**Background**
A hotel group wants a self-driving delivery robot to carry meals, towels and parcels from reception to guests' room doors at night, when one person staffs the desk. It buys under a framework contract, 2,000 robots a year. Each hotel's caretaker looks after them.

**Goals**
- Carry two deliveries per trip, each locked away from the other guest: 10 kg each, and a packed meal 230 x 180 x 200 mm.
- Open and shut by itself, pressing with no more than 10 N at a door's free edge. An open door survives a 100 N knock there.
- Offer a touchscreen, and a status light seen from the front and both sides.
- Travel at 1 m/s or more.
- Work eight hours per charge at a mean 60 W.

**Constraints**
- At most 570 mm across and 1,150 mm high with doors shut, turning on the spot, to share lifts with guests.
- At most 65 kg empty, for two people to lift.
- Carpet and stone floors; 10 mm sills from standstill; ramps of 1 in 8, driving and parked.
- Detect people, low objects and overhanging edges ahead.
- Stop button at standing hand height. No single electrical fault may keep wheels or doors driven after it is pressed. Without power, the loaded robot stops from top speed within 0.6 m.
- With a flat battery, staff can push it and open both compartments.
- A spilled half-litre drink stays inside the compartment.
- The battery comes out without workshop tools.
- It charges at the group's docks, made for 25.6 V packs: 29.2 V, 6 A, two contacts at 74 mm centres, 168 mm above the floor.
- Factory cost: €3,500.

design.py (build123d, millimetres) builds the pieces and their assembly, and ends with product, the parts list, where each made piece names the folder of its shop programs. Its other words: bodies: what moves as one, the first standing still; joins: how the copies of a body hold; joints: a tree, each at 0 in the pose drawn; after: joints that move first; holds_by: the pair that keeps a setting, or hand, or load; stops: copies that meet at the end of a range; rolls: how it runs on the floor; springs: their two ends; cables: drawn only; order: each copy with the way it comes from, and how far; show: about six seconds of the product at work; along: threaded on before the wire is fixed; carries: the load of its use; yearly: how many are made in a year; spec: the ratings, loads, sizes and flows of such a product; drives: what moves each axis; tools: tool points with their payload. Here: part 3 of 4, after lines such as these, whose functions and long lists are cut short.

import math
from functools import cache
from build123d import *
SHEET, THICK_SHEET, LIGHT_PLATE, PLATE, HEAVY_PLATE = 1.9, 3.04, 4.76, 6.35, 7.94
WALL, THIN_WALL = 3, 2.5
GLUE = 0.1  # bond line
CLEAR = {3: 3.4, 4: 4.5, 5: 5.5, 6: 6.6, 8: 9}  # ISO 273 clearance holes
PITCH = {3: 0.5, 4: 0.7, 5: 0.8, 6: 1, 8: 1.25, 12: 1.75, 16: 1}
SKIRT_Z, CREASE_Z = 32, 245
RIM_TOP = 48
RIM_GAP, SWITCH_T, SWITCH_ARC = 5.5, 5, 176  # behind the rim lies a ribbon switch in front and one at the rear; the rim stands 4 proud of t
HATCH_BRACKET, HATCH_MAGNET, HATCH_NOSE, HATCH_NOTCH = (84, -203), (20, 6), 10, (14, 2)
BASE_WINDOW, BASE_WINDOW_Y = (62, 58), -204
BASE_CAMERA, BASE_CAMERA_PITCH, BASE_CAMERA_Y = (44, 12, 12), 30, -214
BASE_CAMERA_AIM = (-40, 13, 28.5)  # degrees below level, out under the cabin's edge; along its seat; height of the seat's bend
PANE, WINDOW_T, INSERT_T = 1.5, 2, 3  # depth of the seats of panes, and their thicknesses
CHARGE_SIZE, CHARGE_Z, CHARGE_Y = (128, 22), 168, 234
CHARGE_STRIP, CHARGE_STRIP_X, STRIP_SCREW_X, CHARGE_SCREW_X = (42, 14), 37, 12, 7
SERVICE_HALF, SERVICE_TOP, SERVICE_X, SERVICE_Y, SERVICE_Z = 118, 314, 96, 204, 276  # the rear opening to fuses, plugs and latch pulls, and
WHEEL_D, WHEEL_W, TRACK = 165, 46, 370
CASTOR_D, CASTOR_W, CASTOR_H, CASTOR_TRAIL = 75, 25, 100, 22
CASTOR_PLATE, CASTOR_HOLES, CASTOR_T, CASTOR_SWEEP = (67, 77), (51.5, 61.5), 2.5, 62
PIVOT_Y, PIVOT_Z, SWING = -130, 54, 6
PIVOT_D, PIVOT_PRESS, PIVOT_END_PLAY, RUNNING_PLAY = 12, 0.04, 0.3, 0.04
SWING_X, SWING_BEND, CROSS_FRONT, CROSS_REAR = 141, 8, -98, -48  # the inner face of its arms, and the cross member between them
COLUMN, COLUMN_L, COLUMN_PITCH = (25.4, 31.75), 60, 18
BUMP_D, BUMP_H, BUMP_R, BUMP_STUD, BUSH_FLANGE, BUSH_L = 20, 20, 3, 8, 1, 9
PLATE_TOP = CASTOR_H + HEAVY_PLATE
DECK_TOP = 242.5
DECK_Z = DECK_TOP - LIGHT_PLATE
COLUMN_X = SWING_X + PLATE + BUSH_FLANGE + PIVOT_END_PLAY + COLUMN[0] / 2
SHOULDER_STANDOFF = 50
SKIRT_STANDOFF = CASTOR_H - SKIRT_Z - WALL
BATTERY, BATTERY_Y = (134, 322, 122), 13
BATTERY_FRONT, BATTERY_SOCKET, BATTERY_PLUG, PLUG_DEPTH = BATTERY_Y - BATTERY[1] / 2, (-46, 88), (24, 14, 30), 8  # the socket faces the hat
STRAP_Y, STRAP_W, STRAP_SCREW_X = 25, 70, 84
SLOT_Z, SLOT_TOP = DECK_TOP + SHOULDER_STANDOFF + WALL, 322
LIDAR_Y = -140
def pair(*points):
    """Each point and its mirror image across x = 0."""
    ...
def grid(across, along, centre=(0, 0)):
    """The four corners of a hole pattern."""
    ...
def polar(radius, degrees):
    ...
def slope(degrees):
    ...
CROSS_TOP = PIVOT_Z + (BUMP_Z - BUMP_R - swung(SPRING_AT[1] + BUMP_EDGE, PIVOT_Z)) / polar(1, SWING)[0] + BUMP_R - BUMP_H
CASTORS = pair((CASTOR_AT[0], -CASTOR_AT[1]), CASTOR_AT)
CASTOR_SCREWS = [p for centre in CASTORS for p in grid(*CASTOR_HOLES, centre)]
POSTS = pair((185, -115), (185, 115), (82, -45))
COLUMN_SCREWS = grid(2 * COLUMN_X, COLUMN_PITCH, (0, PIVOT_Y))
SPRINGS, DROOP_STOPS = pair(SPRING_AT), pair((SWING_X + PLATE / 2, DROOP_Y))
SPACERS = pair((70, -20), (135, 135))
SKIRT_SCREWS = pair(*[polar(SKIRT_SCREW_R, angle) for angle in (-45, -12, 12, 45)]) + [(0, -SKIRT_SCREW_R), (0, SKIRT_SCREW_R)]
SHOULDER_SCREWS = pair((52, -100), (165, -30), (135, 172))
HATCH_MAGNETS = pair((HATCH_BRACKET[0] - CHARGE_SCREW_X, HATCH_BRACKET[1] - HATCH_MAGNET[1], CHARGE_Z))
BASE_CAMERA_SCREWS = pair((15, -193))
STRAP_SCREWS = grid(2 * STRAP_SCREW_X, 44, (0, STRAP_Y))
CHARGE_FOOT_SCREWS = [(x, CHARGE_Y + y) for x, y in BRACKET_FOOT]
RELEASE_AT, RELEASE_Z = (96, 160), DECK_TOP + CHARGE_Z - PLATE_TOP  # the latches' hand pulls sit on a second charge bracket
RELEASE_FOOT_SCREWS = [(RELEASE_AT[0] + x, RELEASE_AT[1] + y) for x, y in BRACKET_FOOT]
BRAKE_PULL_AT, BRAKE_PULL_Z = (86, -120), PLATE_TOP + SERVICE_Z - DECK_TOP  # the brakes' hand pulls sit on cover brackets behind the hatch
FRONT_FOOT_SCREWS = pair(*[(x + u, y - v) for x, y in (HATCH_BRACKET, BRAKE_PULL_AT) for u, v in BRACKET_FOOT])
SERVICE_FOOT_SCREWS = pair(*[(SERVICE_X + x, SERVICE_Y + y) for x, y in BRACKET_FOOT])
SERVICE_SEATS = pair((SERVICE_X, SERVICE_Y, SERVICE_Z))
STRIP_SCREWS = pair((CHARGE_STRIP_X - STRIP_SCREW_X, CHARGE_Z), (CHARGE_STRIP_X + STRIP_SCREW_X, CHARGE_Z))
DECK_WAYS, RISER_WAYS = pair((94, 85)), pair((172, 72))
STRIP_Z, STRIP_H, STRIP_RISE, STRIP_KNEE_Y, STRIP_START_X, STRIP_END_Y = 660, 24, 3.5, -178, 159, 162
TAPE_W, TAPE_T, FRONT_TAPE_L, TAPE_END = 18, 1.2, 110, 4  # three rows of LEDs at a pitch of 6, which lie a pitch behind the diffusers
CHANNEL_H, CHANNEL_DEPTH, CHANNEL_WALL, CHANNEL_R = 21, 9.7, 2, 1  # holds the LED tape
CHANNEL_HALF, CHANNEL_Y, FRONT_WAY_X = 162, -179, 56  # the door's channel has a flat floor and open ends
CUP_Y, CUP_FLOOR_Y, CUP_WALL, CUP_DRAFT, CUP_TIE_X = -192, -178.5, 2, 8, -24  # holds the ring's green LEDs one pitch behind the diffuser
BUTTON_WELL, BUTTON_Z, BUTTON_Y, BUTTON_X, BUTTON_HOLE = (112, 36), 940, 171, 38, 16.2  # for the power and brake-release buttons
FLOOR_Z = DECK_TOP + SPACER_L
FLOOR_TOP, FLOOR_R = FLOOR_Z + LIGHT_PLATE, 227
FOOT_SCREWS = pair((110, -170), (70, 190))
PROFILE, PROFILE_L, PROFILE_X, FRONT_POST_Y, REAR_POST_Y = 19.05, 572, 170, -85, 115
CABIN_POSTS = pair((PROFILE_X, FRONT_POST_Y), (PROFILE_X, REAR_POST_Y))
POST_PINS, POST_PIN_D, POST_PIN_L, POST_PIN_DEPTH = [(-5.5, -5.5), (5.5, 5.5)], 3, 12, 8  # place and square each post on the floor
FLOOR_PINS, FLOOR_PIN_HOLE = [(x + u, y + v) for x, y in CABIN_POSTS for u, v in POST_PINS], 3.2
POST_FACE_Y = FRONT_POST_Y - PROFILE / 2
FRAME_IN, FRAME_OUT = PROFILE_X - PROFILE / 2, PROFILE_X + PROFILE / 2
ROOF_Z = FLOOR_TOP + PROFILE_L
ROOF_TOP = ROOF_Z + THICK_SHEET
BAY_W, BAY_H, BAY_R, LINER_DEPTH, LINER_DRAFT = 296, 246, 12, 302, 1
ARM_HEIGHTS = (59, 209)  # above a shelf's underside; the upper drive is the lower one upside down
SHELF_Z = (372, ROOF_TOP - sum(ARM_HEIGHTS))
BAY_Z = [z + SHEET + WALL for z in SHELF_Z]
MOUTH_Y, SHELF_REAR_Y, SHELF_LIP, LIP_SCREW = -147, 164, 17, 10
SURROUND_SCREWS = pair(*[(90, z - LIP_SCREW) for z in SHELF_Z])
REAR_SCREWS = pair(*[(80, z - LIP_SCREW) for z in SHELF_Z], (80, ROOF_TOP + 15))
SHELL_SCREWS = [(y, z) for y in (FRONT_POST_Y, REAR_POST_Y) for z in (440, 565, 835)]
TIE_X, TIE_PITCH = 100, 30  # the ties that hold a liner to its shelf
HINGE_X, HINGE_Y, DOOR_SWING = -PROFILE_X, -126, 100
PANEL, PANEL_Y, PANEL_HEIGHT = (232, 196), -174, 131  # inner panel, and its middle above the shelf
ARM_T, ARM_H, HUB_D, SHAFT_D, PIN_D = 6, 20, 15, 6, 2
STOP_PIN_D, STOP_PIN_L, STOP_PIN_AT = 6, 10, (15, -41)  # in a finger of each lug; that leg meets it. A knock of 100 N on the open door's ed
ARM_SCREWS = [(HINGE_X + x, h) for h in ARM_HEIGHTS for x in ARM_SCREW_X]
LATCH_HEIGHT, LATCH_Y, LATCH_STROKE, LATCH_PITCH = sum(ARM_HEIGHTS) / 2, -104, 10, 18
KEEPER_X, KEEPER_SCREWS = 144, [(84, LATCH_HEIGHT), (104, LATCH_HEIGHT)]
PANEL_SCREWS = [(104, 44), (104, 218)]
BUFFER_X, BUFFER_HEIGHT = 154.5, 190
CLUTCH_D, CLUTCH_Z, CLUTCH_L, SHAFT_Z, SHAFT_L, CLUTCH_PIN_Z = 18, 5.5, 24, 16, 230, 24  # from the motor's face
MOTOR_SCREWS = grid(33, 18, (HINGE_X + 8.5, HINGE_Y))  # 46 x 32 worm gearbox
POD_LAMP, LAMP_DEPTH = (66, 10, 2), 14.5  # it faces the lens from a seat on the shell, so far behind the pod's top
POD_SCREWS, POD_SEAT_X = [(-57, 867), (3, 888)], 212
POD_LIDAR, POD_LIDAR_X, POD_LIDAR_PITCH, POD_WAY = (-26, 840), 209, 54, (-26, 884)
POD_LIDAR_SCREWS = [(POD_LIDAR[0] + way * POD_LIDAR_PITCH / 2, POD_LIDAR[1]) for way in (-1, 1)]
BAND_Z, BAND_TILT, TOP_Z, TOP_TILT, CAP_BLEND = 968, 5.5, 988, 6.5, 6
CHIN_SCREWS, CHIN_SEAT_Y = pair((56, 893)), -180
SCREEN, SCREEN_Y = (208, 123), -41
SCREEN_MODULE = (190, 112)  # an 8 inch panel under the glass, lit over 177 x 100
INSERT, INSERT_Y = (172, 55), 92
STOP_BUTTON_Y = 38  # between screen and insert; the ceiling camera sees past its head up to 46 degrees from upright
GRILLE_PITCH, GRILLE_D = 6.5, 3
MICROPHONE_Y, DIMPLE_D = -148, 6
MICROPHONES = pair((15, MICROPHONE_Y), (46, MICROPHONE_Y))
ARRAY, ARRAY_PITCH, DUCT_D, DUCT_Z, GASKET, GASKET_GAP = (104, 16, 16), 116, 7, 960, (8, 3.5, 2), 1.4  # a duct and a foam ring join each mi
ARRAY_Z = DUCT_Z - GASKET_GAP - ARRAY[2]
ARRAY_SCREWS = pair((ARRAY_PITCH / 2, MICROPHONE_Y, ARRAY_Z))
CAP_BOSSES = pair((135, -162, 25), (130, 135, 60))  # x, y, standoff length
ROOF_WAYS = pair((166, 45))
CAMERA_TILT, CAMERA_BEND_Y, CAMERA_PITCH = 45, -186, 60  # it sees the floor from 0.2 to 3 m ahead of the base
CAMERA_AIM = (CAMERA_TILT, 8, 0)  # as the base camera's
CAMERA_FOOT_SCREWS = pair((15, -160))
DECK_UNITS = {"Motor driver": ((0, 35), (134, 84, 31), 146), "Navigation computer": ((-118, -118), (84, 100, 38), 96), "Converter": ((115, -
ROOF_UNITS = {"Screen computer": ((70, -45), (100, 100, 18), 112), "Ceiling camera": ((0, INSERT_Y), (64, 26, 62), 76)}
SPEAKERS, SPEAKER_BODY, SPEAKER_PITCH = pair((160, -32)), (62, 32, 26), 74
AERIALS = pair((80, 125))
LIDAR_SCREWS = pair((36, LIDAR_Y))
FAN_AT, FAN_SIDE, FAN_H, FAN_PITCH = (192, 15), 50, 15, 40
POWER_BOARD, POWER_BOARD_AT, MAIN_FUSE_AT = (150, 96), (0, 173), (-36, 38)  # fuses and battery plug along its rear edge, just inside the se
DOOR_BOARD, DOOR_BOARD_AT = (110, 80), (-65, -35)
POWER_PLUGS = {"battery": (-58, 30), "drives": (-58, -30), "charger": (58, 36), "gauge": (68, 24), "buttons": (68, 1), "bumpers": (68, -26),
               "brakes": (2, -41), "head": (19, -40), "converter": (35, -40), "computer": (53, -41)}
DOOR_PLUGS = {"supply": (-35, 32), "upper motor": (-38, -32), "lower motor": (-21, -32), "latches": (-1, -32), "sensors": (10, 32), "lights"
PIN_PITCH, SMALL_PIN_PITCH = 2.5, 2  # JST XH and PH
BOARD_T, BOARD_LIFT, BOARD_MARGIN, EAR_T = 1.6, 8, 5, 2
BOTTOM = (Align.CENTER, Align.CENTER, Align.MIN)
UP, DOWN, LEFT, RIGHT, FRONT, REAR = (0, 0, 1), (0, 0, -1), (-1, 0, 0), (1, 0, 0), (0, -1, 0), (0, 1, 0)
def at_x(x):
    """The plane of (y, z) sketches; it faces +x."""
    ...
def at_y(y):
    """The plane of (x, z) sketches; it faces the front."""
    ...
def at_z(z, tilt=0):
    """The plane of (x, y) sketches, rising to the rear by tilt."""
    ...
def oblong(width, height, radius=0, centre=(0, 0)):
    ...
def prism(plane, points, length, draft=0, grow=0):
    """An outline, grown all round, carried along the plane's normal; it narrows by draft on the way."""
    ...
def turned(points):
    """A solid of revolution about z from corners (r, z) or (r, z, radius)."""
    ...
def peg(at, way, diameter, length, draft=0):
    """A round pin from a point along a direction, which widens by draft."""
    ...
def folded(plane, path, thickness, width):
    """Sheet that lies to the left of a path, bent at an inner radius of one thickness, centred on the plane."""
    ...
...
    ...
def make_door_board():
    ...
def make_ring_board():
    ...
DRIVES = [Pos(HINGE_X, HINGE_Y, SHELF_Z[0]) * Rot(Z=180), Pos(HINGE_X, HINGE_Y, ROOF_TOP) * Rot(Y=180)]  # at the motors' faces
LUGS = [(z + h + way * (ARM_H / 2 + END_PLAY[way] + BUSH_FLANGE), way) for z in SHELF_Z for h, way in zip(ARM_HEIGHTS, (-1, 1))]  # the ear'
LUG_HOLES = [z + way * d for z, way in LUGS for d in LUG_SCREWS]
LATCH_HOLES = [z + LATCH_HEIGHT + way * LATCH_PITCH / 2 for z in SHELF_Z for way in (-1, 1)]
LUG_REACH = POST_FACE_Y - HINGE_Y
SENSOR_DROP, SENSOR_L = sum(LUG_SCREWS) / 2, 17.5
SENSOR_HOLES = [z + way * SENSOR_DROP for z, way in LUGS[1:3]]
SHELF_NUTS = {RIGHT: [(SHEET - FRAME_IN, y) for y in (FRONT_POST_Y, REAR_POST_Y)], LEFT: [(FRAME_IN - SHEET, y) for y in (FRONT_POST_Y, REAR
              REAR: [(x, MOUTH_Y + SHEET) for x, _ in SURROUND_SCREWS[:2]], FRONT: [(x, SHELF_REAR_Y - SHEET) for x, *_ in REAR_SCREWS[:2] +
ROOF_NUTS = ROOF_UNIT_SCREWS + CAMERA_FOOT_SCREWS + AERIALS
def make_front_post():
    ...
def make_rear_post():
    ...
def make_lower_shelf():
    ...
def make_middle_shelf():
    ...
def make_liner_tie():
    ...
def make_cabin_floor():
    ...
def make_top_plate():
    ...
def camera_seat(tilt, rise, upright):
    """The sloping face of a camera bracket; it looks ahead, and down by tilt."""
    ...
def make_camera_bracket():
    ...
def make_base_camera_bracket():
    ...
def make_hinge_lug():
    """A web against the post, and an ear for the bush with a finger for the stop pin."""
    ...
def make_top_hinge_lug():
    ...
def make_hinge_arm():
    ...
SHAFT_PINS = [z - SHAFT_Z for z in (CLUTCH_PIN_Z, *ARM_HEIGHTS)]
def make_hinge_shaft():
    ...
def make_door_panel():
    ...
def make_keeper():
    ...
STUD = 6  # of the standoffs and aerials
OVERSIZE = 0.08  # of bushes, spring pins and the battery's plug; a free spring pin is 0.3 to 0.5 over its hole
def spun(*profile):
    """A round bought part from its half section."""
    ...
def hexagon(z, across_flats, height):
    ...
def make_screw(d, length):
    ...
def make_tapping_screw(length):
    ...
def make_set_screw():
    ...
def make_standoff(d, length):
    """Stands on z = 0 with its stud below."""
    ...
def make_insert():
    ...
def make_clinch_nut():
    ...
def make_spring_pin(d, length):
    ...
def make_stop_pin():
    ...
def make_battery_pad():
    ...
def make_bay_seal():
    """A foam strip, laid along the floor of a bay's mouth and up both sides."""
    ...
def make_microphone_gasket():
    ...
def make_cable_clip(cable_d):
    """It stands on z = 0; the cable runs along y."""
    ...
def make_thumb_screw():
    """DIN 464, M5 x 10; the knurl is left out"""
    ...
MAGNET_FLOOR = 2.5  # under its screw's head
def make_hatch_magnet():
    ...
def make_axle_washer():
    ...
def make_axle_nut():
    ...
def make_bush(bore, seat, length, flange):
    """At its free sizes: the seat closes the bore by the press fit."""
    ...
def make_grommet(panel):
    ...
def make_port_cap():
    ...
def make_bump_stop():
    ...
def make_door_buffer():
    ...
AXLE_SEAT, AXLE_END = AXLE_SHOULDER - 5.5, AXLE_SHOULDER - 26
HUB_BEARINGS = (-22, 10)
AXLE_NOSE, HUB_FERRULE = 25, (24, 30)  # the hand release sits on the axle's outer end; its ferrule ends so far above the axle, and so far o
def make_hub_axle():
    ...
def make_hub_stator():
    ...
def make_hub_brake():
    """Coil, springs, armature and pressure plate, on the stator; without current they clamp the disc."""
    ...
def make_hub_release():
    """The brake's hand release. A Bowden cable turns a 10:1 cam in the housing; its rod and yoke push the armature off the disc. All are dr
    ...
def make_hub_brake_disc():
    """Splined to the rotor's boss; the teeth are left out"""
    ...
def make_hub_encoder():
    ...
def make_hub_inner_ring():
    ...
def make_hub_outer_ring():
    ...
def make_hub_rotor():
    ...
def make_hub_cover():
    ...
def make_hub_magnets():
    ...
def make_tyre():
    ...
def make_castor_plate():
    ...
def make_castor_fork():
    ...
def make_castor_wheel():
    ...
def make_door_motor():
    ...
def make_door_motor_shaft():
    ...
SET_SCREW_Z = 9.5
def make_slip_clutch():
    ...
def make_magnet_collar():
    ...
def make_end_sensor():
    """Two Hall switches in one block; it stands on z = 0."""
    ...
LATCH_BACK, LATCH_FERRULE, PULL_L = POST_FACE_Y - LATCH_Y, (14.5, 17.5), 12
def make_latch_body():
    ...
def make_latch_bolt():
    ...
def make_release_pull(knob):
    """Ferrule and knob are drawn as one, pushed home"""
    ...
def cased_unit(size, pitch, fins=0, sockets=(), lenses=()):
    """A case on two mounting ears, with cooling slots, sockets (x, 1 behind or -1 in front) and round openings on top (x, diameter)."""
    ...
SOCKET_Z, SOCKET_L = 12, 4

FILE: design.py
SOCKETS = {
    "Motor driver": {"left": (-54, 1), "supply": (-18, 1), "bus": (18, 1), "right": (54, 1)},
    "Navigation computer": {"bus": (-34, 1), "board": (-17, 1), "head": (0, 1), "supply": (17, 1), "lidar": (34, 1), "camera": (30, -1)},
    "Converter": {"computer": (-20, 1), "supply": (0, 1), "fan": (20, 1)},
    "Screen computer": {"board": (-42, 1), "left pod": (-25, 1), "ceiling camera": (-8, 1), "aerials": (8, 1), "base": (25, 1), "right pod": (42, 1),
                        "left speaker": (-34, -1), "right speaker": (-17, -1), "depth camera": (0, -1), "screen": (17, -1), "microphones": (34, -1)},
    "Ceiling camera": {"USB": (20, -1)},
}


@cache
def make_unit(name, fins=0, lenses=()):
    _, size, pitch = (DECK_UNITS | ROOF_UNITS)[name]
    return cased_unit(size, pitch, fins, SOCKETS[name].values(), lenses)


@cache
def make_battery():
    """Its socket and its handle are on the face behind the hatch."""
    front = -BATTERY[1] / 2
    with BuildPart() as battery:
        Box(*BATTERY, align=BOTTOM)
        fillet(battery.edges().filter_by(Axis.Y), 8)
        add(Pos(BATTERY_SOCKET[0], 0, BATTERY_SOCKET[1]) * prism(at_y(front), keyed(*BATTERY_PLUG[:2]), -PLUG_DEPTH), mode=Mode.SUBTRACT)
        add(folded(at_x(-BATTERY_SOCKET[0]), [(front, BATTERY[2] - 12), (front - 28, BATTERY[2] - 12), (front - 28, 12), (front, 12)], 5, 14))
    return battery.part


def keyed(width, height):
    """The outline of a plug that goes in one way round only."""
    return [(x, y, 5 if x > 0 else 1) for x, y, _ in oblong(width, height)]


@cache
def make_battery_plug():
    with BuildPart() as body:
        add(prism(at_z(-PLUG_DEPTH), keyed(*BATTERY_PLUG[:2]), BATTERY_PLUG[2], grow=OVERSIZE / 2))
    return body.part


@cache
def make_microphone_array():
    return cased_unit(ARRAY, ARRAY_PITCH, sockets=[(0, 1)], lenses=[(x, GRILLE_D) for x, _ in MICROPHONES])


@cache
def make_loudspeaker():
    return cased_unit(SPEAKER_BODY, SPEAKER_PITCH, lenses=((-15, 26), (15, 26)))


@cache
def make_lidar():
    top = SLOT_TOP - DECK_TOP - 2
    with BuildPart() as lidar:
        add(cased_unit((60, 60, 48), 2 * LIDAR_SCREWS[1][0], sockets=[(0, 1)]))
        add(turned([(0, 48), (28, 48), (28, 54), (25, top, 2), (0, top)]))
    return lidar.part


@cache
def make_pod_lidar():
    with BuildPart() as lidar:
        with BuildSketch():
            SlotOverall(POD_LIDAR_PITCH + 10, 12)
            holes((CLEAR[4], pair((POD_LIDAR_PITCH / 2, 0))))
        extrude(amount=EAR_T)
        add(turned([(0, 0), (21, 0), (21, 8), (19, 9), (19, 21, 2), (0, 21)]))
    return lidar.part


@cache
def make_depth_camera():
    with BuildPart() as camera:
        add(prism(at_z(0), oblong(84, 14, 5), 16))
        add([peg((x, 0, 16), DOWN, 8, 1) for x in (-28, 0, 28)] + [peg(p, UP, 3, 6) for p in pair((CAMERA_PITCH / 2, 0, 0))], mode=Mode.SUBTRACT)
    return camera.part


@cache
def make_base_camera():
    width, height, depth = BASE_CAMERA
    with BuildPart() as camera:
        add(prism(at_z(0), oblong(width, height, 3), depth))
        add([peg((x, 0, depth), DOWN, 7, 1) for x in (-12, 12)] + [peg(p, UP, 3, 6) for p in pair((BASE_CAMERA_PITCH / 2, 0, 0))], mode=Mode.SUBTRACT)
    return camera.part


@cache
def make_touchscreen():
    with BuildPart() as screen:
        add(prism(at_z(0), oblong(*SCREEN, 2), PANE))
        add(prism(at_z(0), oblong(*SCREEN_MODULE, 2), -8))
    return screen.part


@cache
def make_aerial():
    return spun((0, -STUD), (2, -STUD), (2, 0), (6, 0), (6, 10), (4, 52, 3), (0, 52))


@cache
def make_fan():
    with BuildPart() as fan:
        with BuildSketch():
            RectangleRounded(FAN_SIDE, FAN_SIDE, 4)
            holes((FAN_SIDE - 3, [(0, 0)]), (4.3, grid(FAN_PITCH, FAN_PITCH)))
            Circle(12.5)
        extrude(amount=FAN_H)
        with PolarLocations(18, 4):
            Box(13, 3, 2, align=BOTTOM)
        with Locations((0, 0, 9)):
            with PolarLocations(16.5, 7):
                Box(11, 11, 1, rotation=(40, 0, 0))
    return fan.part


BUTTON_DEPTH = 26


@cache
def make_stop_button():
    return spun((0, -BUTTON_DEPTH), (7.4, -BUTTON_DEPTH), (7.4, -12), (8, -12), (8, 0), (10, 0), (10, 5), (6, 5), (6, 12), (15, 14), (15, 22, 5), (0, 24))


@cache
def make_push_button():
    return spun((0, -BUTTON_DEPTH), (7.4, -BUTTON_DEPTH), (7.4, -12), (8, -12), (8, 0), (9, 0), (8.5, 2), (6, 2), (6, 2.4), (0, 2.4))


@cache
def make_button_nut():
    with BuildPart() as nut:
        add(hexagon(0, 19, 3))
        Hole(8)
    return nut.part


@cache
def make_bumper_switch():
    low, high = RIM_TOP - 10, RIM_TOP - 1
    with BuildPart() as tape:
        with BuildSketch(Plane.XZ):
            Polygon((skirt_r(low) + GLUE, low), (skirt_r(low) + GLUE + SWITCH_T, low), (skirt_r(high) + GLUE + SWITCH_T, high), (skirt_r(high) + GLUE, high), align=None)
        revolve(revolution_arc=SWITCH_ARC)
    return tape.part


@cache
def make_right_led_tape():
    with BuildPart() as tape:
        add(layer(side_band(TAPE_W, TAPE_END), CHANNEL_DEPTH - GLUE - TAPE_T, CHANNEL_DEPTH - GLUE))
    return tape.part


@cache
def make_left_led_tape():
    return mirrored(make_right_led_tape())


@cache
def make_front_led_tape():
    with BuildPart() as tape:
        Box(FRONT_TAPE_L, TAPE_W, TAPE_T, align=BOTTOM)
    return tape.part


@cache
def make_pod_lamp():
    """Its backing lies on z = 0, and it shines along z."""
    with BuildPart() as lamp:
        Box(*POD_LAMP, align=BOTTOM)
    return lamp.part


# ---------------------------------------------------------------- Where the copies stand


def facing(way, points):
    """Places whose z axis points that way."""
    return [Plane(p, z_dir=way).location for p in points]


def on_z(z, points, way=UP):
    return facing(way, [(*p[:2], z) for p in points])

def on_y(y, points, way):
    return facing(way, [(x, y, z) for x, z in points])


def on_sides(x, points, outward):
    """On the left, then on the right, at (y, z)."""
    return [at for side in (-1, 1) for at in facing((side * outward, 0, 0), [(side * x, y, z) for y, z in points])]


def on_doors(y, points):
    return on_y(y, [(x, z + h) for z in SHELF_Z for x, h in points], REAR)


def each(units, *places):
    return [unit * place for unit in units for place in places]


def both_hands(plane):
    flip = lambda v: Vector(-v.X, v.Y, v.Z)
    return [Plane(flip(plane.origin), flip(plane.x_dir), flip(plane.z_dir)).location, plane.location]


SIDES = [Rot(Z=180), Rot(Z=0)]
HUBS = each(SIDES, Plane((TRACK / 2, 0, WHEEL_D / 2), UP, RIGHT).location)
PIVOTS = each([Pos(0, PIVOT_Y, PIVOT_Z)], *SIDES)
CASTOR_SEATS = [Pos(*p, CASTOR_H) for p in CASTORS]
LUG_SEATS = [Pos(HINGE_X, HINGE_Y, z) * Rot(Y=90 + 90 * way) for z, way in LUGS]
SENSOR_SEATS = each(LUG_SEATS[1:3], Pos(0, LUG_REACH - LIGHT_PLATE, -SENSOR_DROP) * Rot(X=90))
CAMERA_FOOT = Pos(0, CAMERA_BEND_Y, ROOF_TOP)
CAMERA = CAMERA_FOOT * camera_seat(*CAMERA_AIM).location
LOW_CAMERA_FOOT = Pos(0, BASE_CAMERA_Y, DECK_TOP)
LOW_CAMERA = LOW_CAMERA_FOOT * camera_seat(*BASE_CAMERA_AIM).location
RING = ring_plane(CUP_FLOOR_Y - GLUE).location
BOARD_SEATS = on_z(DECK_TOP, board_holes(POWER_BOARD, POWER_BOARD_AT)) + on_z(ROOF_TOP, board_holes(DOOR_BOARD, DOOR_BOARD_AT))
BUTTONS = [(x, BUTTON_Z) for x in (-BUTTON_X, BUTTON_X)]
STOP_BUTTON = cap_top().location * Pos(0, STOP_BUTTON_Y)
TIES = [Pos(*p) * Rot(X=-90) for z in SHELF_Z for p in pair((TIE_X, SHELF_REAR_Y, z - LIP_SCREW + TIE_PITCH / 2))]
UPRIGHT = Rot(X=90)
RISER_CLIPS = (430, 600, 770)  # heights of the clips on the rear posts

AT = {
    "Castor screw": on_z(CASTOR_H - CASTOR_T, CASTOR_SCREWS, DOWN),
    "Chassis post": on_z(PLATE_TOP, POSTS),
    "Chassis screw": on_z(CASTOR_H, POSTS, DOWN) + on_z(DECK_TOP, POSTS),
    "Pivot column": on_z(CASTOR_H, pair((COLUMN_X, PIVOT_Y))),
    "Column screw": on_z(PLATE_TOP, COLUMN_SCREWS),
    "Pivot pin": each(PIVOTS, (-at_x(COLUMN_X + COLUMN[0] / 2)).location),
    "Pivot bush": each(PIVOTS, at_x(SWING_X + PLATE).location),
    "Bump stop": on_z(CROSS_TOP, SPRINGS) + on_z(CASTOR_H, SPRINGS + DROOP_STOPS, DOWN),
    "Wheel spring": on_z(CROSS_TOP, SPRINGS),
    **dict.fromkeys(("Hub axle", "Hub stator", "Hub brake", "Hub release", "Hub brake disc", "Hub encoder", "Hub rotor", "Hub cover", "Hub magnets", "Tyre"), HUBS),
    **dict.fromkeys(("Hub inner ring", "Hub outer ring"), each(HUBS, *[Pos(Z=z) for z in HUB_BEARINGS])),
    "Axle washer": each(SIDES, *facing(LEFT, [(SWING_X, 0, WHEEL_D / 2)])),
    "Axle nut": each(SIDES, *facing(LEFT, [(SWING_X - 2.5, 0, WHEEL_D / 2)])),
    "Battery stop": each([Pos(Z=PLATE_TOP)], *BATTERY_ENDS),
    "Battery pad": [Pos(0, STRAP_Y, PLATE_TOP + STRAP_H) * Rot(X=180), Pos(0, BATTERY_ENDS[1].position.Y, PLATE_TOP + BATTERY[2] / 2) * UPRIGHT],
    "Strap screw": on_z(PLATE_TOP + SHEET, STRAP_SCREWS),
    "Thumb screw": on_z(PLATE_TOP + THICK_SHEET, STOP_HOLES[:2]),
    "Stop screw": on_z(PLATE_TOP + THICK_SHEET, STOP_HOLES[2:]),
    "Bracket screw": on_z(PLATE_TOP + LIGHT_PLATE, CHARGE_FOOT_SCREWS + FRONT_FOOT_SCREWS) + on_z(DECK_TOP + LIGHT_PLATE, SERVICE_FOOT_SCREWS + RELEASE_FOOT_SCREWS),
    "Charge bracket": [Pos(0, CHARGE_Y, PLATE_TOP), Pos(*RELEASE_AT, DECK_TOP), *[Pos(*p, PLATE_TOP) * Rot(Z=180) for p in pair(HATCH_BRACKET)]],
    "Brake pull": facing(FRONT, pair((*BRAKE_PULL_AT, BRAKE_PULL_Z))),
    "Release pull": on_y(RELEASE_AT[1], [(RELEASE_AT[0] + way * CHARGE_SCREW_X, RELEASE_Z) for way in (-1, 1)], REAR),
    "Charge screw": on_y(CHARGE_Y + WALL, pair((CHARGE_SCREW_X, CHARGE_Z)), REAR),
    "Charge strip": [Pos(*p) * Rot(X=-90) for p in pair((CHARGE_STRIP_X, CHARGE_Y + WALL, CHARGE_Z))],
    "Strip screw": on_y(CHARGE_Y, STRIP_SCREWS, FRONT),
    "Cover bracket": [Pos(x, y, DECK_TOP) for x, y, _ in SERVICE_SEATS] + [Pos(*p, PLATE_TOP) * Rot(Z=180) for p in pair(BRAKE_PULL_AT)],
    "Cover screw": on_y(SERVICE_Y + THIN_WALL, pair((SERVICE_X, SERVICE_Z)), REAR),
    "Cabin spacer": on_z(DECK_TOP, SPACERS),
    "Spacer screw": on_z(DECK_Z, SPACERS, DOWN) + on_z(FLOOR_TOP, SPACERS),
    "Chassis grommet": on_z(CASTOR_H, DECK_WAYS),
    "Deck grommet": on_z(DECK_Z, DECK_WAYS) + on_z(FLOOR_Z, RISER_WAYS),
    "Deck unit screw": on_z(DECK_TOP + EAR_T, DECK_UNIT_SCREWS) + on_z(DECK_TOP + SHEET, BASE_CAMERA_SCREWS),
    "Fan screw": on_z(DECK_TOP + FAN_H, FAN_SCREWS),
    "Board standoff": BOARD_SEATS,
    "Board screw": each(BOARD_SEATS, Pos(Z=BOARD_LIFT + BOARD_T)),
    "Skirt standoff": on_z(CASTOR_H, SKIRT_SCREWS, DOWN),
    "Skirt screw": on_z(SKIRT_Z - THIN_WALL, SKIRT_SCREWS, DOWN),
    "Bumper rim": SIDES,
    "Bumper switch": each(SIDES, Rot(Z=90 - SWITCH_ARC / 2)),
    "Shoulder standoff": on_z(DECK_TOP, SHOULDER_SCREWS),
    "Shoulder screw": on_z(SLOT_Z, SHOULDER_SCREWS),
    "Hatch magnet": facing(REAR, HATCH_MAGNETS),
    "Magnet screw": each(facing(REAR, HATCH_MAGNETS), Pos(Z=MAGNET_FLOOR)),
    "Foot ring screw": on_z(FLOOR_TOP, FOOT_SCREWS),
    "Front post": [Pos(*p, FLOOR_TOP) for p in CABIN_POSTS[:2]],
    "Rear post": [Pos(*p, FLOOR_TOP) for p in CABIN_POSTS[2:]],
    "Post screw": on_z(FLOOR_Z, CABIN_POSTS, DOWN) + on_z(ROOF_TOP, CABIN_POSTS),
    "Post pin": on_z(FLOOR_TOP + POST_PIN_DEPTH - POST_PIN_L / 2, FLOOR_PINS),
    "Riser clip": [Pos(*p) * UPRIGHT for z in RISER_CLIPS for p in pair((PROFILE_X, REAR_POST_Y - PROFILE / 2, z))],
    "Shelf nut": [at for z in SHELF_Z for way, places in SHELF_NUTS.items() for at in on_z(z - LIP_SCREW, places, way)],
    "Shelf screw": [at for z in SHELF_Z for at in on_sides(FRAME_OUT, [(y, z - LIP_SCREW) for y in (FRONT_POST_Y, REAR_POST_Y)], 1)],
    **dict.fromkeys(("Door motor", "Door motor shaft", "Slip clutch"), DRIVES),
    "Motor screw": on_z(SHELF_Z[0] + SHEET, MOTOR_SCREWS) + on_z(ROOF_Z, MOTOR_SCREWS, DOWN),
    "Clutch set screw": each(DRIVES, *facing(RIGHT, [(8.5, 0, SET_SCREW_Z)])),
    "Hinge lug": LUG_SEATS[::2],
    "Top hinge lug": LUG_SEATS[1::2],
    "Hinge bush": LUG_SEATS,
    "Stop pin": [seat * Pos(-way * STOP_PIN_AT[0], STOP_PIN_AT[1], -LIGHT_PLATE) for seat, (_, way) in zip(LUG_SEATS, LUGS)],
    "Lug screw": on_y(POST_FACE_Y + PROFILE, [(HINGE_X, z) for z in LUG_HOLES], REAR),
    "Hinge arm": [Pos(HINGE_X, HINGE_Y, z + h) for z in SHELF_Z for h in ARM_HEIGHTS],
    "Hinge shaft": each(DRIVES, Pos(Z=SHAFT_Z)),
    "Spring pin": each(DRIVES, *facing(RIGHT, [(0, 0, SHAFT_Z + z) for z in SHAFT_PINS])),
    "Magnet collar": each(DRIVES, Pos(Z=SHAFT_Z + SHAFT_L - 8.5)),
    "End sensor": SENSOR_SEATS,
    "Sensor screw": on_y(POST_FACE_Y + PROFILE, [(HINGE_X, z) for z in SENSOR_HOLES], REAR),
    **dict.fromkeys(("Latch body", "Latch bolt"), [Pos(PROFILE_X, LATCH_Y, z + LATCH_HEIGHT) for z in SHELF_Z]),
    "Latch screw": on_y(POST_FACE_Y + PROFILE, [(PROFILE_X, z) for z in LATCH_HOLES], REAR),
    "Surround screw": on_y(MOUTH_Y - WALL, SURROUND_SCREWS, FRONT),
    "Door buffer": on_y(MOUTH_Y - WALL, [(BUFFER_X, z + BUFFER_HEIGHT) for z in SHELF_Z], FRONT),
    "Door panel": [Pos(0, PANEL_Y, z + PANEL_HEIGHT) * UPRIGHT for z in SHELF_Z],
    "Keeper": [Pos(KEEPER_X, PANEL_Y, z + LATCH_HEIGHT) for z in SHELF_Z],
    "Panel screw": on_doors(PANEL_Y, PANEL_SCREWS),
    "Keeper screw": on_doors(PANEL_Y + THICK_SHEET, KEEPER_SCREWS),
    "Arm screw": on_doors(PANEL_Y + ARM_T, ARM_SCREWS),
    "Front LED tape": [Pos(*p) * UPRIGHT for p in pair((CHANNEL_HALF - 1 - FRONT_TAPE_L / 2, CHANNEL_Y - GLUE, STRIP_Z))],
    "Roof nut": on_z(ROOF_Z, ROOF_NUTS, DOWN) + on_y(SHELF_REAR_Y - THICK_SHEET, REAR_SCREWS[-2:], FRONT),
    "Roof grommet": on_z(ROOF_Z, ROOF_WAYS),
    "Loudspeaker": [Pos(*p, ROOF_TOP) * Rot(Z=90) for p in SPEAKERS],
    "Aerial": on_z(ROOF_TOP, AERIALS),
    "Roof unit screw": on_z(ROOF_TOP + EAR_T, ROOF_UNIT_SCREWS) + on_z(ROOF_TOP + SHEET, CAMERA_FOOT_SCREWS),
    "Camera screw": each([CAMERA], *on_z(-SHEET, pair((CAMERA_PITCH / 2, 0)), DOWN)) + each([LOW_CAMERA], *on_z(-SHEET, pair((BASE_CAMERA_PITCH / 2, 0)), DOWN)),
    "Shell screw": on_sides(FRAME_IN, SHELL_SCREWS, -1),
    "Pod lidar": both_hands(Plane((POD_LIDAR_X, *POD_LIDAR), REAR, RIGHT)),
    "Pod lidar screw": on_sides(POD_LIDAR_X + EAR_T, POD_LIDAR_SCREWS, 1),
    "Pod screw": on_sides(POD_SEAT_X - THIN_WALL, POD_SCREWS, -1),
    "Pod lens": both_hands(pod_lens_seat()),
    "Pod lamp": both_hands(pod_roof().offset(GLUE - LAMP_DEPTH)),
    "Cap insert": facing(DOWN, [(x, y, ROOF_TOP + length) for x, y, length in CAP_BOSSES]),
    "Cap screw": on_z(ROOF_Z, CAP_BOSSES, DOWN),
    "Microphone gasket": on_z(DUCT_Z - GASKET_GAP, MICROPHONES),
    "Array screw": facing(DOWN, ARRAY_SCREWS),
    "Chin screw": on_y(CHIN_SEAT_Y + THICK_SHEET, CHIN_SCREWS, REAR),
    "Liner": [Pos(0, MOUTH_Y, z + SHEET) * Rot(X=-LINER_DRAFT) for z in SHELF_Z],
    "Bay seal": [Pos(0, MOUTH_Y, z + SHEET) * UPRIGHT for z in SHELF_Z],
    "Spill tray": [Pos(0, -4, z) for z in BAY_Z],
    "Liner tie": TIES,
    "Liner screw": each(TIES, Pos(0, -TIE_PITCH / 2, SHEET)),
    "Tie screw": each(TIES, Pos(0, TIE_PITCH / 2, SHEET)),
    "Rear screw": on_y(SHELF_REAR_Y + THIN_WALL, REAR_SCREWS, REAR),
    "Button nut": [STOP_BUTTON * Pos(Z=-polar(WALL, TOP_TILT)[0]) * Rot(X=180), *on_y(BUTTON_Y - WALL, BUTTONS, FRONT)],
}

if __name__ == "__main__":
    assembly = Compound(children=[
        Pos(Z=CASTOR_H) * make_chassis_plate(),  # Chassis plate-1
        *[at * make_castor_plate() for at in CASTOR_SEATS],  # Castor plate
        *[at * make_castor_fork() for at in CASTOR_SEATS],  # Castor fork
        *[at * make_castor_wheel() for at in CASTOR_SEATS],  # Castor wheel
        *[at * make_screw(8, 10) for at in AT["Castor screw"]],  # Castor screw
        *[at * make_chassis_post() for at in AT["Chassis post"]],  # Chassis post
        *[at * make_pivot_column() for at in AT["Pivot column"]],  # Pivot column
        *[at * make_screw(6, 16) for at in AT["Chassis screw"]],  # Chassis screw
        *[at * make_grommet(HEAVY_PLATE) for at in AT["Chassis grommet"]],  # Chassis grommet
        *[at * make_pivot_pin() for at in AT["Pivot pin"]],  # Pivot pin
        *[at * make_screw(6, 20) for at in AT["Column screw"]],  # Column screw
        Pos() * make_swing_frame(),  # Swing frame-1
        *[at * make_bush(PIVOT_D, BUSH_SEAT_D, BUSH_L, 20) for at in AT["Pivot bush"]],  # Pivot bush
        *[at * make_bump_stop() for at in AT["Bump stop"]],  # Bump stop
        *[at * make_wheel_spring() for at in AT["Wheel spring"]],  # Wheel spring
        *[at * make_hub_axle() for at in AT["Hub axle"]],  # Hub axle
        *[at * make_hub_stator() for at in AT["Hub stator"]],  # Hub stator
        *[at * make_hub_brake() for at in AT["Hub brake"]],  # Hub brake
        *[at * make_hub_release() for at in AT["Hub release"]],  # Hub release
        *[at * make_hub_brake_disc() for at in AT["Hub brake disc"]],  # Hub brake disc
        *[at * make_hub_encoder() for at in AT["Hub encoder"]],  # Hub encoder
        *[at * make_hub_inner_ring() for at in AT["Hub inner ring"]],  # Hub inner ring
        *[at * make_hub_outer_ring() for at in AT["Hub outer ring"]],  # Hub outer ring
        *[at * make_hub_rotor() for at in AT["Hub rotor"]],  # Hub rotor
        *[at * make_hub_cover() for at in AT["Hub cover"]],  # Hub cover
        *[at * make_hub_magnets() for at in AT["Hub magnets"]],  # Hub magnets
        *[at * make_tyre() for at in AT["Tyre"]],  # Tyre
        *[at * make_axle_washer() for at in AT["Axle washer"]],  # Axle washer
        *[at * make_axle_nut() for at in AT["Axle nut"]],  # Axle nut
        Pos(0, BATTERY_Y, PLATE_TOP) * make_battery(),  # Battery-1
        Pos(BATTERY_SOCKET[0], BATTERY_FRONT, PLATE_TOP + BATTERY_SOCKET[1]) * UPRIGHT * make_battery_plug(),  # Battery plug-1
        Pos(0, STRAP_Y, PLATE_TOP) * make_battery_strap(),  # Battery strap-1
        *[at * make_battery_stop() for at in AT["Battery stop"]],  # Battery stop
        *[at * make_battery_pad() for at in AT["Battery pad"]],  # Battery pad
        *[at * make_screw(5, 10) for at in AT["Strap screw"]],  # Strap screw
        *[at * make_screw(5, 10) for at in AT["Stop screw"]],  # Stop screw
        *[at * make_thumb_screw() for at in AT["Thumb screw"]],  # Thumb screw
        *[at * make_charge_bracket() for at in AT["Charge bracket"]],  # Charge bracket
        *[at * make_release_pull(11) for at in AT["Release pull"]],  # Release pull
        *[at * make_release_pull(22) for at in AT["Brake pull"]],  # Brake pull
        Pos() * make_charge_carrier(),  # Charge carrier-1
        *[at * make_charge_strip() for at in AT["Charge strip"]],  # Charge strip
        *[at * make_screw(4, 8) for at in AT["Charge screw"]],  # Charge screw
        *[at * make_screw(4, 10) for at in AT["Bracket screw"]],  # Bracket screw
        *[at * make_screw(3, 6) for at in AT["Strip screw"]],  # Strip screw
        Pos(Z=DECK_Z) * make_deck(),  # Deck-1
        *[at * make_cabin_spacer() for at in AT["Cabin spacer"]],  # Cabin spacer
        *[at * make_screw(8, 20) for at in AT["Spacer screw"]],  # Spacer screw
        *[at * make_grommet(LIGHT_PLATE) for at in AT["Deck grommet"]],  # Deck grommet
        Pos(0, LIDAR_Y, DECK_TOP) * make_lidar(),  # Lidar-1
        Pos(*DECK_UNITS["Motor driver"][0], DECK_TOP) * make_unit("Motor driver", 17),  # Motor driver-1
        Pos(*DECK_UNITS["Navigation computer"][0], DECK_TOP) * make_unit("Navigation computer", 10),  # Navigation computer-1
        Pos(*DECK_UNITS["Converter"][0], DECK_TOP) * make_unit("Converter", 7),  # Converter-1
        LOW_CAMERA_FOOT * make_base_camera_bracket(),  # Base camera bracket-1
        LOW_CAMERA * make_base_camera(),  # Base camera-1
        *[at * make_screw(4, 6) for at in AT["Deck unit screw"]],  # Deck unit screw
        Pos(*FAN_AT, DECK_TOP) * make_fan(),  # Fan-1
        *[at * make_screw(4, 20) for at in AT["Fan screw"]],  # Fan screw
        Pos(*POWER_BOARD_AT, DECK_TOP + BOARD_LIFT) * make_power_board(),  # Power board-1
        Pos(*DOOR_BOARD_AT, ROOF_TOP + BOARD_LIFT) * make_door_board(),  # Door board-1
        *[at * make_standoff(3, BOARD_LIFT) for at in AT["Board standoff"]],  # Board standoff
        *[at * make_screw(3, 6) for at in AT["Board screw"]],  # Board screw
        Pos() * make_skirt(),  # Skirt-1
        port_seat().location * make_port_cap(),  # Port cap-1
        *[at * make_bumper_rim() for at in AT["Bumper rim"]],  # Bumper rim
        *[at * make_bumper_switch() for at in AT["Bumper switch"]],  # Bumper switch
        *[at * make_standoff(4, SKIRT_STANDOFF) for at in AT["Skirt standoff"]],  # Skirt standoff
        *[at * make_screw(4, 12) for at in AT["Skirt screw"]],  # Skirt screw
        Pos() * make_shoulder(),  # Shoulder-1
        *[at * make_standoff(4, SHOULDER_STANDOFF) for at in AT["Shoulder standoff"]],  # Shoulder standoff
        *[at * make_screw(4, 8) for at in AT["Shoulder screw"]],  # Shoulder screw
        Pos(0, BASE_WINDOW_Y, SLOT_Z - PANE) * make_base_window(),  # Base window-1
        Pos() * make_hatch(),  # Hatch-1
        *[at * make_hatch_magnet() for at in AT["Hatch magnet"]],  # Hatch magnet
        *[at * make_tapping_screw(13) for at in AT["Magnet screw"]],  # Magnet screw
        *[at * make_cover_bracket() for at in AT["Cover bracket"]],  # Cover bracket
        Pos() * make_service_cover(),  # Service cover-1
        *[at * make_screw(4, 8) for at in AT["Cover screw"]],  # Cover screw
        Pos() * make_foot_ring(),  # Foot ring-1
        *[at * make_tapping_screw(13) for at in AT["Foot ring screw"]],  # Foot ring screw
        Pos(Z=FLOOR_Z) * make_cabin_floor(),  # Cabin floor-1
        *[at * make_front_post() for at in AT["Front post"]],  # Front post
        *[at * make_rear_post() for at in AT["Rear post"]],  # Rear post
        *[at * make_screw(5, 16) for at in AT["Post screw"]],  # Post screw
        *[at * make_spring_pin(POST_PIN_D, POST_PIN_L) for at in AT["Post pin"]],  # Post pin
        *[at * make_cable_clip(5) for at in AT["Riser clip"]],  # Riser clip
        Pos(Z=SHELF_Z[0]) * make_lower_shelf(),  # Lower shelf-1
        Pos(Z=SHELF_Z[1]) * make_middle_shelf(),  # Middle shelf-1
        *[at * make_clinch_nut() for at in AT["Shelf nut"]],  # Shelf nut
        *[at * make_screw(4, 25) for at in AT["Shelf screw"]],  # Shelf screw
        *[at * make_door_motor() for at in AT["Door motor"]],  # Door motor
        *[at * make_door_motor_shaft() for at in AT["Door motor shaft"]],  # Door motor shaft
        *[at * make_screw(3, 6) for at in AT["Motor screw"]],  # Motor screw
        *[at * make_slip_clutch() for at in AT["Slip clutch"]],  # Slip clutch
        *[at * make_set_screw() for at in AT["Clutch set screw"]],  # Clutch set screw
        *[at * make_hinge_lug() for at in AT["Hinge lug"]],  # Hinge lug
        *[at * make_top_hinge_lug() for at in AT["Top hinge lug"]],  # Top hinge lug
        *[at * make_bush(SHAFT_D, LUG_SEAT_D, 6, 12) for at in AT["Hinge bush"]],  # Hinge bush
        *[at * make_stop_pin() for at in AT["Stop pin"]],  # Stop pin
        *[at * make_screw(4, 25) for at in AT["Lug screw"]],  # Lug screw
        *[at * make_hinge_arm() for at in AT["Hinge arm"]],  # Hinge arm
        *[at * make_hinge_shaft() for at in AT["Hinge shaft"]],  # Hinge shaft
        *[at * make_spring_pin(PIN_D, 14) for at in AT["Spring pin"]],  # Spring pin
        *[at * make_magnet_collar() for at in AT["Magnet collar"]],  # Magnet collar
        *[at * make_end_sensor() for at in AT["End sensor"]],  # End sensor
        *[at * make_screw(3, 30) for at in AT["Sensor screw"]],  # Sensor screw
        *[at * make_latch_body() for at in AT["Latch body"]],  # Latch body
        *[at * make_latch_bolt() for at in AT["Latch bolt"]],  # Latch bolt
        *[at * make_screw(4, 25) for at in AT["Latch screw"]],  # Latch screw
        Pos() * make_front_surround(),  # Front surround-1
        *[at * make_screw(4, 8) for at in AT["Surround screw"]],  # Surround screw
        *[at * make_door_buffer() for at in AT["Door buffer"]],  # Door buffer
        Pos() * make_lower_door(),  # Lower door-1
        Pos() * make_upper_door(),  # Upper door-1
        *[at * make_door_panel() for at in AT["Door panel"]],  # Door panel
        *[at * make_keeper() for at in AT["Keeper"]],  # Keeper
        *[at * make_tapping_screw(13) for at in AT["Panel screw"]],  # Panel screw
        *[at * make_tapping_screw(19) for at in AT["Keeper screw"]],  # Keeper screw
        *[at * make_tapping_screw(19) for at in AT["Arm screw"]],  # Arm screw
        RING * make_ring_board(),  # Ring board-1
        *[at * make_front_led_tape() for at in AT["Front LED tape"]],  # Front LED tape
        Pos() * make_front_diffuser(),  # Front diffuser-1
        Pos() * make_light_guide(),  # Light guide-1
        Pos() * make_oval(),  # Oval-1
        Plane((CUP_TIE_X, CUP_FLOOR_Y + CUP_WALL, STRIP_Z), UP, REAR).location * make_cable_clip(2),  # Door cable clamp-1
        Pos(Z=ROOF_Z) * make_top_plate(),  # Top plate-1
        *[at * make_clinch_nut() for at in AT["Roof nut"]],  # Roof nut
        *[at * make_grommet(THICK_SHEET) for at in AT["Roof grommet"]],  # Roof grommet
        Pos(*ROOF_UNITS["Screen computer"][0], ROOF_TOP) * make_unit("Screen computer"),  # Screen computer-1
        Pos(*ROOF_UNITS["Ceiling camera"][0], ROOF_TOP) * make_unit("Ceiling camera", 0, ((-20, 12), (20, 12))),  # Ceiling camera-1
        Pos(0, MICROPHONE_Y, ARRAY_Z) * make_microphone_array(),  # Microphone array-1
        *[at * make_microphone_gasket() for at in AT["Microphone gasket"]],  # Microphone gasket
        *[at * make_tapping_screw(13) for at in AT["Array screw"]],  # Array screw
        *[at * make_loudspeaker() for at in AT["Loudspeaker"]],  # Loudspeaker
        *[at * make_aerial() for at in AT["Aerial"]],  # Aerial
        *[at * make_screw(4, 8) for at in AT["Roof unit screw"]],  # Roof unit screw
        CAMERA_FOOT * make_camera_bracket(),  # Camera bracket-1
        CAMERA * make_depth_camera(),  # Depth camera-1
        *[at * make_screw(3, 6) for at in AT["Camera screw"]],  # Camera screw
        Pos() * make_left_shell(),  # Left shell-1
        Pos() * make_right_shell(),  # Right shell-1
        *[at * make_tapping_screw(32) for at in AT["Shell screw"]],  # Shell screw
        Pos() * make_left_led_tape(),  # Left LED tape-1
        Pos() * make_right_led_tape(),  # Right LED tape-1
        side_light().location * make_left_diffuser(),  # Left diffuser-1
        side_light().location * make_right_diffuser(),  # Right diffuser-1
        Pos() * make_left_pod(),  # Left pod-1
        Pos() * make_right_pod(),  # Right pod-1
        *[at * make_pod_lens() for at in AT["Pod lens"]],  # Pod lens
        *[at * make_pod_lamp() for at in AT["Pod lamp"]],  # Pod lamp
        *[at * make_pod_lidar() for at in AT["Pod lidar"]],  # Pod lidar
        *[at * make_tapping_screw(9.5) for at in AT["Pod lidar screw"]],  # Pod lidar screw
        *[at * make_tapping_screw(13) for at in AT["Pod screw"]],  # Pod screw
        Pos() * make_cap(),  # Cap-1
        *[at * make_insert() for at in AT["Cap insert"]],  # Cap insert
        *[at * make_standoff(4, CAP_BOSSES[0][2]) for at in AT["Cap insert"][:2]],  # Front cap standoff
        *[at * make_standoff(4, CAP_BOSSES[2][2]) for at in AT["Cap insert"][2:]],  # Rear cap standoff
        *[at * make_screw(4, 8) for at in AT["Cap screw"]],  # Cap screw
        cap_top().location * Pos(0, SCREEN_Y, -PANE) * make_touchscreen(),  # Touchscreen-1
        cap_top().location * Pos(0, INSERT_Y, -PANE) * make_top_insert(),  # Top insert-1
        Pos() * make_chin(),  # Chin-1

        slit_seat().location * make_camera_window(),  # Camera window-1
        *[at * make_tapping_screw(13) for at in AT["Chin screw"]],  # Chin screw
        *[at * make_liner() for at in AT["Liner"]],  # Liner
        *[at * make_liner_tie() for at in AT["Liner tie"]],  # Liner tie
        *[at * make_tapping_screw(9.5) for at in AT["Liner screw"]],  # Liner screw
        *[at * make_screw(4, 8) for at in AT["Tie screw"]],  # Tie screw
        *[at * make_bay_seal() for at in AT["Bay seal"]],  # Bay seal
        *[at * make_spill_tray() for at in AT["Spill tray"]],  # Spill tray
        Pos() * make_rear_shell(),  # Rear shell-1
        *[at * make_screw(4, 8) for at in AT["Rear screw"]],  # Rear screw
        STOP_BUTTON * make_stop_button(),  # Stop button-1
        on_y(BUTTON_Y, BUTTONS, REAR)[0] * make_push_button(),  # Push button-1
        on_y(BUTTON_Y, BUTTONS, REAR)[1] * make_push_button(),  # Release button-1
        *[at * make_button_nut() for at in AT["Button nut"]],  # Button nut
    ])


# ---------------------------------------------------------------- The product


def every(*names, part=0, of=1):
    """The copies of these pieces, or one of so many equal shares of each."""
    return [f"{name}-{k + 1}" for name in names for k in range(len(AT[name]) * part // of, len(AT[name]) * (part + 1) // of)]


def made(material, finish, *names):
    return {name: {"folder": name.lower().replace(" ", "_"), "material": material, "finish": finish} for name in names}


def bought(what, material, finish, grams, *threads):
    return {"bought": what, "material": material, "finish": finish, "grams": grams, **({"threads": list(threads)} if threads else {})}


def standard(size, *names):
    return {name: {"bought": size} for name in names}


def thread(male, d, start, end):
    return {"male": male, "d": d, "pitch": PITCH[d], "from": start, "to": end}


def standoff(d, length):
    return bought(f"male-female hexagon standoff M{d} x {length} + {STUD}, brass", "brass", "nickel", round(0.02 * d * d * length, 1),
                  thread(True, d, (0, 0, 0), (0, 0, -STUD)), thread(False, d, (0, 0, length), (0, 0, length - 2 * d)))


def put(copies, way=None, travel=40):
    return {"put": [copies] if isinstance(copies, str) else copies, **({"from": way, "travel": travel} if way else {})}


def aside(name, steps, way, travel):
    """A group that is built on the bench and then fitted."""
    return [{"group": name, "steps": steps}, put(f"@{name}", way, travel)]


def clinched(name, part=0, of=1):
    """Clinch nuts are pressed in along their own axes, one side after the other."""
    ways = {copy: tuple(round(v) for v in Plane(at).z_dir) for copy, at in zip(every(name), AT[name]) if copy in every(name, part=part, of=of)}
    return [put([copy for copy in ways if ways[copy] == way], way, 12) for way in dict.fromkeys(ways.values())]


HANDS, LEVELS = ("left", "right"), ("lower", "upper")
HUB_FIXED, HUB_TURNING = ("Hub axle", "Hub stator", "Hub brake", "Hub release", "Hub encoder", "Hub inner ring"), ("Hub rotor", "Hub brake disc", "Hub cover", "Hub magnets", "Hub outer ring", "Tyre")
FRONT_LIGHT = ["Door cable clamp-1", "Ring board-1", *every("Front LED tape"), "Front diffuser-1", "Light guide-1", "Oval-1"]
HINGE_LUGS = [lug for k in (0, 1) for lug in every("Hinge lug", "Top hinge lug", part=k, of=2)]


def swing_steps():
    """The swing frame with its wheels, springs and columns is offered up under the chassis plate; the columns' screws draw it home against the springs."""
    steps = [put("Swing frame-1"), put(every("Bump stop", of=3), UP)]
    for k, (out, inward) in enumerate(((LEFT, RIGHT), (RIGHT, LEFT))):
        mine = lambda *names: every(*names, part=k, of=2)
        steps += [put(mine("Pivot bush"), out), put(mine(*HUB_FIXED, *HUB_TURNING), DOWN, 180), put(mine("Axle washer"), inward), put(mine("Axle nut"), inward),
                  *aside(f"{HANDS[k]} column", [put(mine("Pivot column")), put(mine("Pivot pin"), inward)], out, 40)]
    return [*aside("drive unit", [*steps, put(every("Wheel spring"), UP, 60)], DOWN, 200), put(every("Column screw"), UP)]


def camera_steps(k, bracket, camera, aim):
    look = camera_seat(*aim).z_dir
    return aside(camera.lower(), [put(f"{bracket}-1"), put(f"{camera}-1", look), put(every("Camera screw", part=k, of=2), -look, 15)], UP, 80)


def post_steps():
    return [step for k, post in enumerate(every("Front post", "Rear post")) for step in aside(post.lower(), [put(post), put(every("Post pin", part=k, of=4), DOWN)], UP, 40)]


def hinge_steps(k):
    mine = lambda *names: every(*names, part=k, of=2)
    lugs = [step for lug, *pressed, way in zip(mine("Hinge lug", "Top hinge lug"), mine("Hinge bush"), mine("Stop pin"), (UP, DOWN)) for step in aside(lug.lower(), [put(lug), put(pressed, way)], LEFT, 80)]
    return [*lugs, put(mine("Lug screw"), REAR), put(mine("End sensor"), LEFT, 100), put(mine("Sensor screw"), REAR), {"put": mine("Hinge arm"), "path": [[40, 0, 0], [0, -160, 0]]}, put(mine("Hinge shaft"), UP, 540)]


def shelf_screws(k):
    return [put(every("Shelf screw", part=2 * k + hand, of=4), way) for hand, way in enumerate((LEFT, RIGHT))]


def door_steps(k):
    mine = lambda *names: every(*names, part=k, of=2)
    light = [put(FRONT_LIGHT[0], REAR), *[put(copy, FRONT) for copy in FRONT_LIGHT[1:]]] if k else []
    leaf = [put(f"{LEVELS[k].title()} door-1"), *light, put(mine("Door panel"), REAR), put(mine("Panel screw"), REAR), put(mine("Keeper"), REAR), put(mine("Keeper screw"), REAR)]
    return [*aside(f"{LEVELS[k]} leaf", leaf, FRONT, 180), put(mine("Arm screw"), REAR), put(mine("Latch body", "Latch bolt"), RIGHT, 120), put(mine("Latch screw"), REAR)]


def side_steps(k):
    mine, hand, out, inward = lambda *names: every(*names, part=k, of=2), HANDS[k].title(), (LEFT, RIGHT)[k], (RIGHT, LEFT)[k]
    pod = aside(f"{HANDS[k]} pod", [put(f"{hand} pod-1"), put(mine("Pod lens"), out)], out, 60)
    side = [put(f"{hand} shell-1"), put(f"{hand} LED tape-1", out, 80), put(f"{hand} diffuser-1", out, 90), put(mine("Pod lamp", "Pod lidar"), out), put(mine("Pod lidar screw"), out), *pod, put(mine("Pod screw"), inward)]
    return [*aside(f"{HANDS[k]} side", side, out, 120), put(mine("Shell screw"), inward)]


def cable(d, *corners, finish="black rubber", radius=0):
    """A cable through corners (x, y, z), which ride on the frame unless a body follows; each is rounded to the radius, or to 3.2 diameters."""
    spots, bodies = [Vector(*c[:3]) for c in corners], [c[3] if len(c) > 3 else "frame" for c in corners]
    ways = [(b - a).normalized() for a, b in zip(spots, spots[1:])]
    through = [(bodies[0], spots[0], ways[0])]
    for body, spot, before, after in zip(bodies[1:], spots[1:], ways, ways[1:]):
        run = (radius or 3.2 * d) * slope(before.get_angle(after) / 2) + 0.2
        through += [(body, spot - before * run, before), (body, spot + after * run, after)]
    through.append((bodies[-1], spots[-1], ways[-1]))
    return {"d": d, "finish": finish, "through": [[body, [round(v, 2) for v in spot], [round(v, 3) for v in way]] for body, spot, way in through]}


def bowden(*corners):
    """A 2.5 mm steel conduit, in bends wide enough for its wire to run free."""
    return cable(2.5, *corners, finish="grey rubber", radius=BOWDEN_R)


def twin(d, *corners, pins=None, pitch=PIN_PITCH):
    """A red and a black core side by side. From a board they start on two neighbouring pins, which lie along that direction."""
    cores = []
    for way, colour in ((-1, "red"), (1, "black")):
        run = [(x, y + way * d / 2, z + way * d / 2, *body) for x, y, z, *body in corners]
        if pins:
            run[:2] = [tuple(Vector(corner) + Vector(pins) * way * pitch / 2) for corner in corners[:2]]
        cores.append(cable(d, *run, finish=f"{colour} rubber"))
    return cores


def socket(unit, name, *reach):
    """A unit's socket, and points so far in front of it."""
    (x, y), (_, depth, _), _ = (DECK_UNITS | ROOF_UNITS)[unit]
    across, way = SOCKETS[unit][name]
    return [(x + across, y + way * (depth / 2 + SOCKET_L + out), (DECK_TOP if unit in DECK_UNITS else ROOF_TOP) + SOCKET_Z) for out in (0, *reach)]


def over(points, z):
    """The same run, carried on straight up or down to a height."""
    return [*points, (*points[-1][:2], z)]


def plug(name, z, aside=0, back=0):
    """A plug on one of the two boards, and the point above it."""
    (x, y), at, level = (POWER_PLUGS[name], POWER_BOARD_AT, DECK_TOP) if name in POWER_PLUGS else (DOOR_PLUGS[name], DOOR_BOARD_AT, ROOF_TOP)
    return over([(at[0] + x + aside, at[1] + y + back, level + BOARD_LIFT + BOARD_T)], z)


def through(way, angle, *heights, radius=6):
    """An upright run through a grommet, at an angle round its bore."""
    x, y = polar(radius, angle)
    return [(way[0] + x, way[1] + y, z) for z in heights]


def battery_run(lane, angle, high):
    """From the battery's plug round its left side, in a loop that lets the plug be laid aside, and up through the deck."""
    x, y, z, wide = BATTERY_SOCKET[0] + lane, BATTERY_FRONT + PLUG_DEPTH - BATTERY_PLUG[2], PLATE_TOP + BATTERY_SOCKET[1], -112 - lane
    return [(x, y, z), (x, y - 30 - lane, z), (wide, y - 30 - lane, z), (wide, 20, z), *through(DECK_WAYS[0], angle, z, high)]


def supply_leads(k):
    """The minus or the plus core from the battery, from the charging strips, and to the motor driver."""
    side, finish = 2 * k - 1, ("black rubber", "red rubber")[k]
    strip_x, low = side * CHARGE_STRIP_X, CHARGE_Z + 4 * k
    return [
        cable(4, *battery_run(-6 * k, 262 + 22 * side, 300 + 5 * k), *plug("battery", 300 + 5 * k, 3.6 * side)[::-1], finish=finish),
        cable(2.5, (strip_x, CHARGE_Y + WALL, CHARGE_Z), (strip_x, 190 + 6 * k, CHARGE_Z), (89 + 11 * k, 190 + 6 * k, low), *through(DECK_WAYS[1], 230 + 120 * k, low, 295 + 3 * k),
              *plug("charger", 295 + 3 * k, 2.5 * side)[::-1], finish=finish),
        cable(4, *plug("drives", 290 - 5 * k, 3.6 * side), *[(u - 2.2 * side, *rest) for u, *rest in over(socket("Motor driver", "supply", PLUG_ROOM), 290 - 5 * k)[::-1]], finish=finish),
    ]


def base_leads(k):
    """The leads of one side's hub motor and brake and the brake's pull cable, each with a loop for the swing frame, and the lead of one bumper switch."""
    side, way = 2 * k - 1, DECK_WAYS[k]
    gap, z, end = skirt_r(40) + GLUE + SWITCH_T / 2, 263, side * polar(skirt_r(40), 90 - SWITCH_ARC / 2)[1]
    loop = lambda up: [(side * (TRACK / 2 + AXLE_END), 0, WHEEL_D / 2 + up, "swing frame"), (side * 108, 0, WHEEL_D / 2 + up, "swing frame"), (side * 40, 40, 72 + up)]
    pull_x, pull_y, hub_x = side * BRAKE_PULL_AT[0], BRAKE_PULL_AT[1] + PULL_L, side * (TRACK / 2 + HUB_FERRULE[1])
    return [
        cable(5, *loop(-1), *through(way, 90, 71, 290), *over(socket("Motor driver", HANDS[k], PLUG_ROOM), 290)[::-1]),
        cable(1.8, *loop(2.5), *through(way, 90, 74.5, 277, radius=0), (side * 4, 100, 277), *plug("brakes", 277, side * PIN_PITCH)[::-1]),
        bowden((pull_x, pull_y, BRAKE_PULL_Z), (pull_x, pull_y + 20, BRAKE_PULL_Z), (hub_x, 0, 235, "swing frame"), (hub_x, 0, WHEEL_D / 2 + HUB_FERRULE[0], "swing frame")),
        *twin(0.8, *plug("bumpers", 276 + 6 * k, back=side * SMALL_PIN_PITCH), (side * 118, 104, 276 + 6 * k), (side * 150, 30, z), (side * 180, -4, z), (side * 241, -4, z), (side * 241, 0, 92),
              (side * 233, 0, 40), (side * gap, 0, 40), (side * gap, end, 40), pins=REAR, pitch=SMALL_PIN_PITCH),
    ]
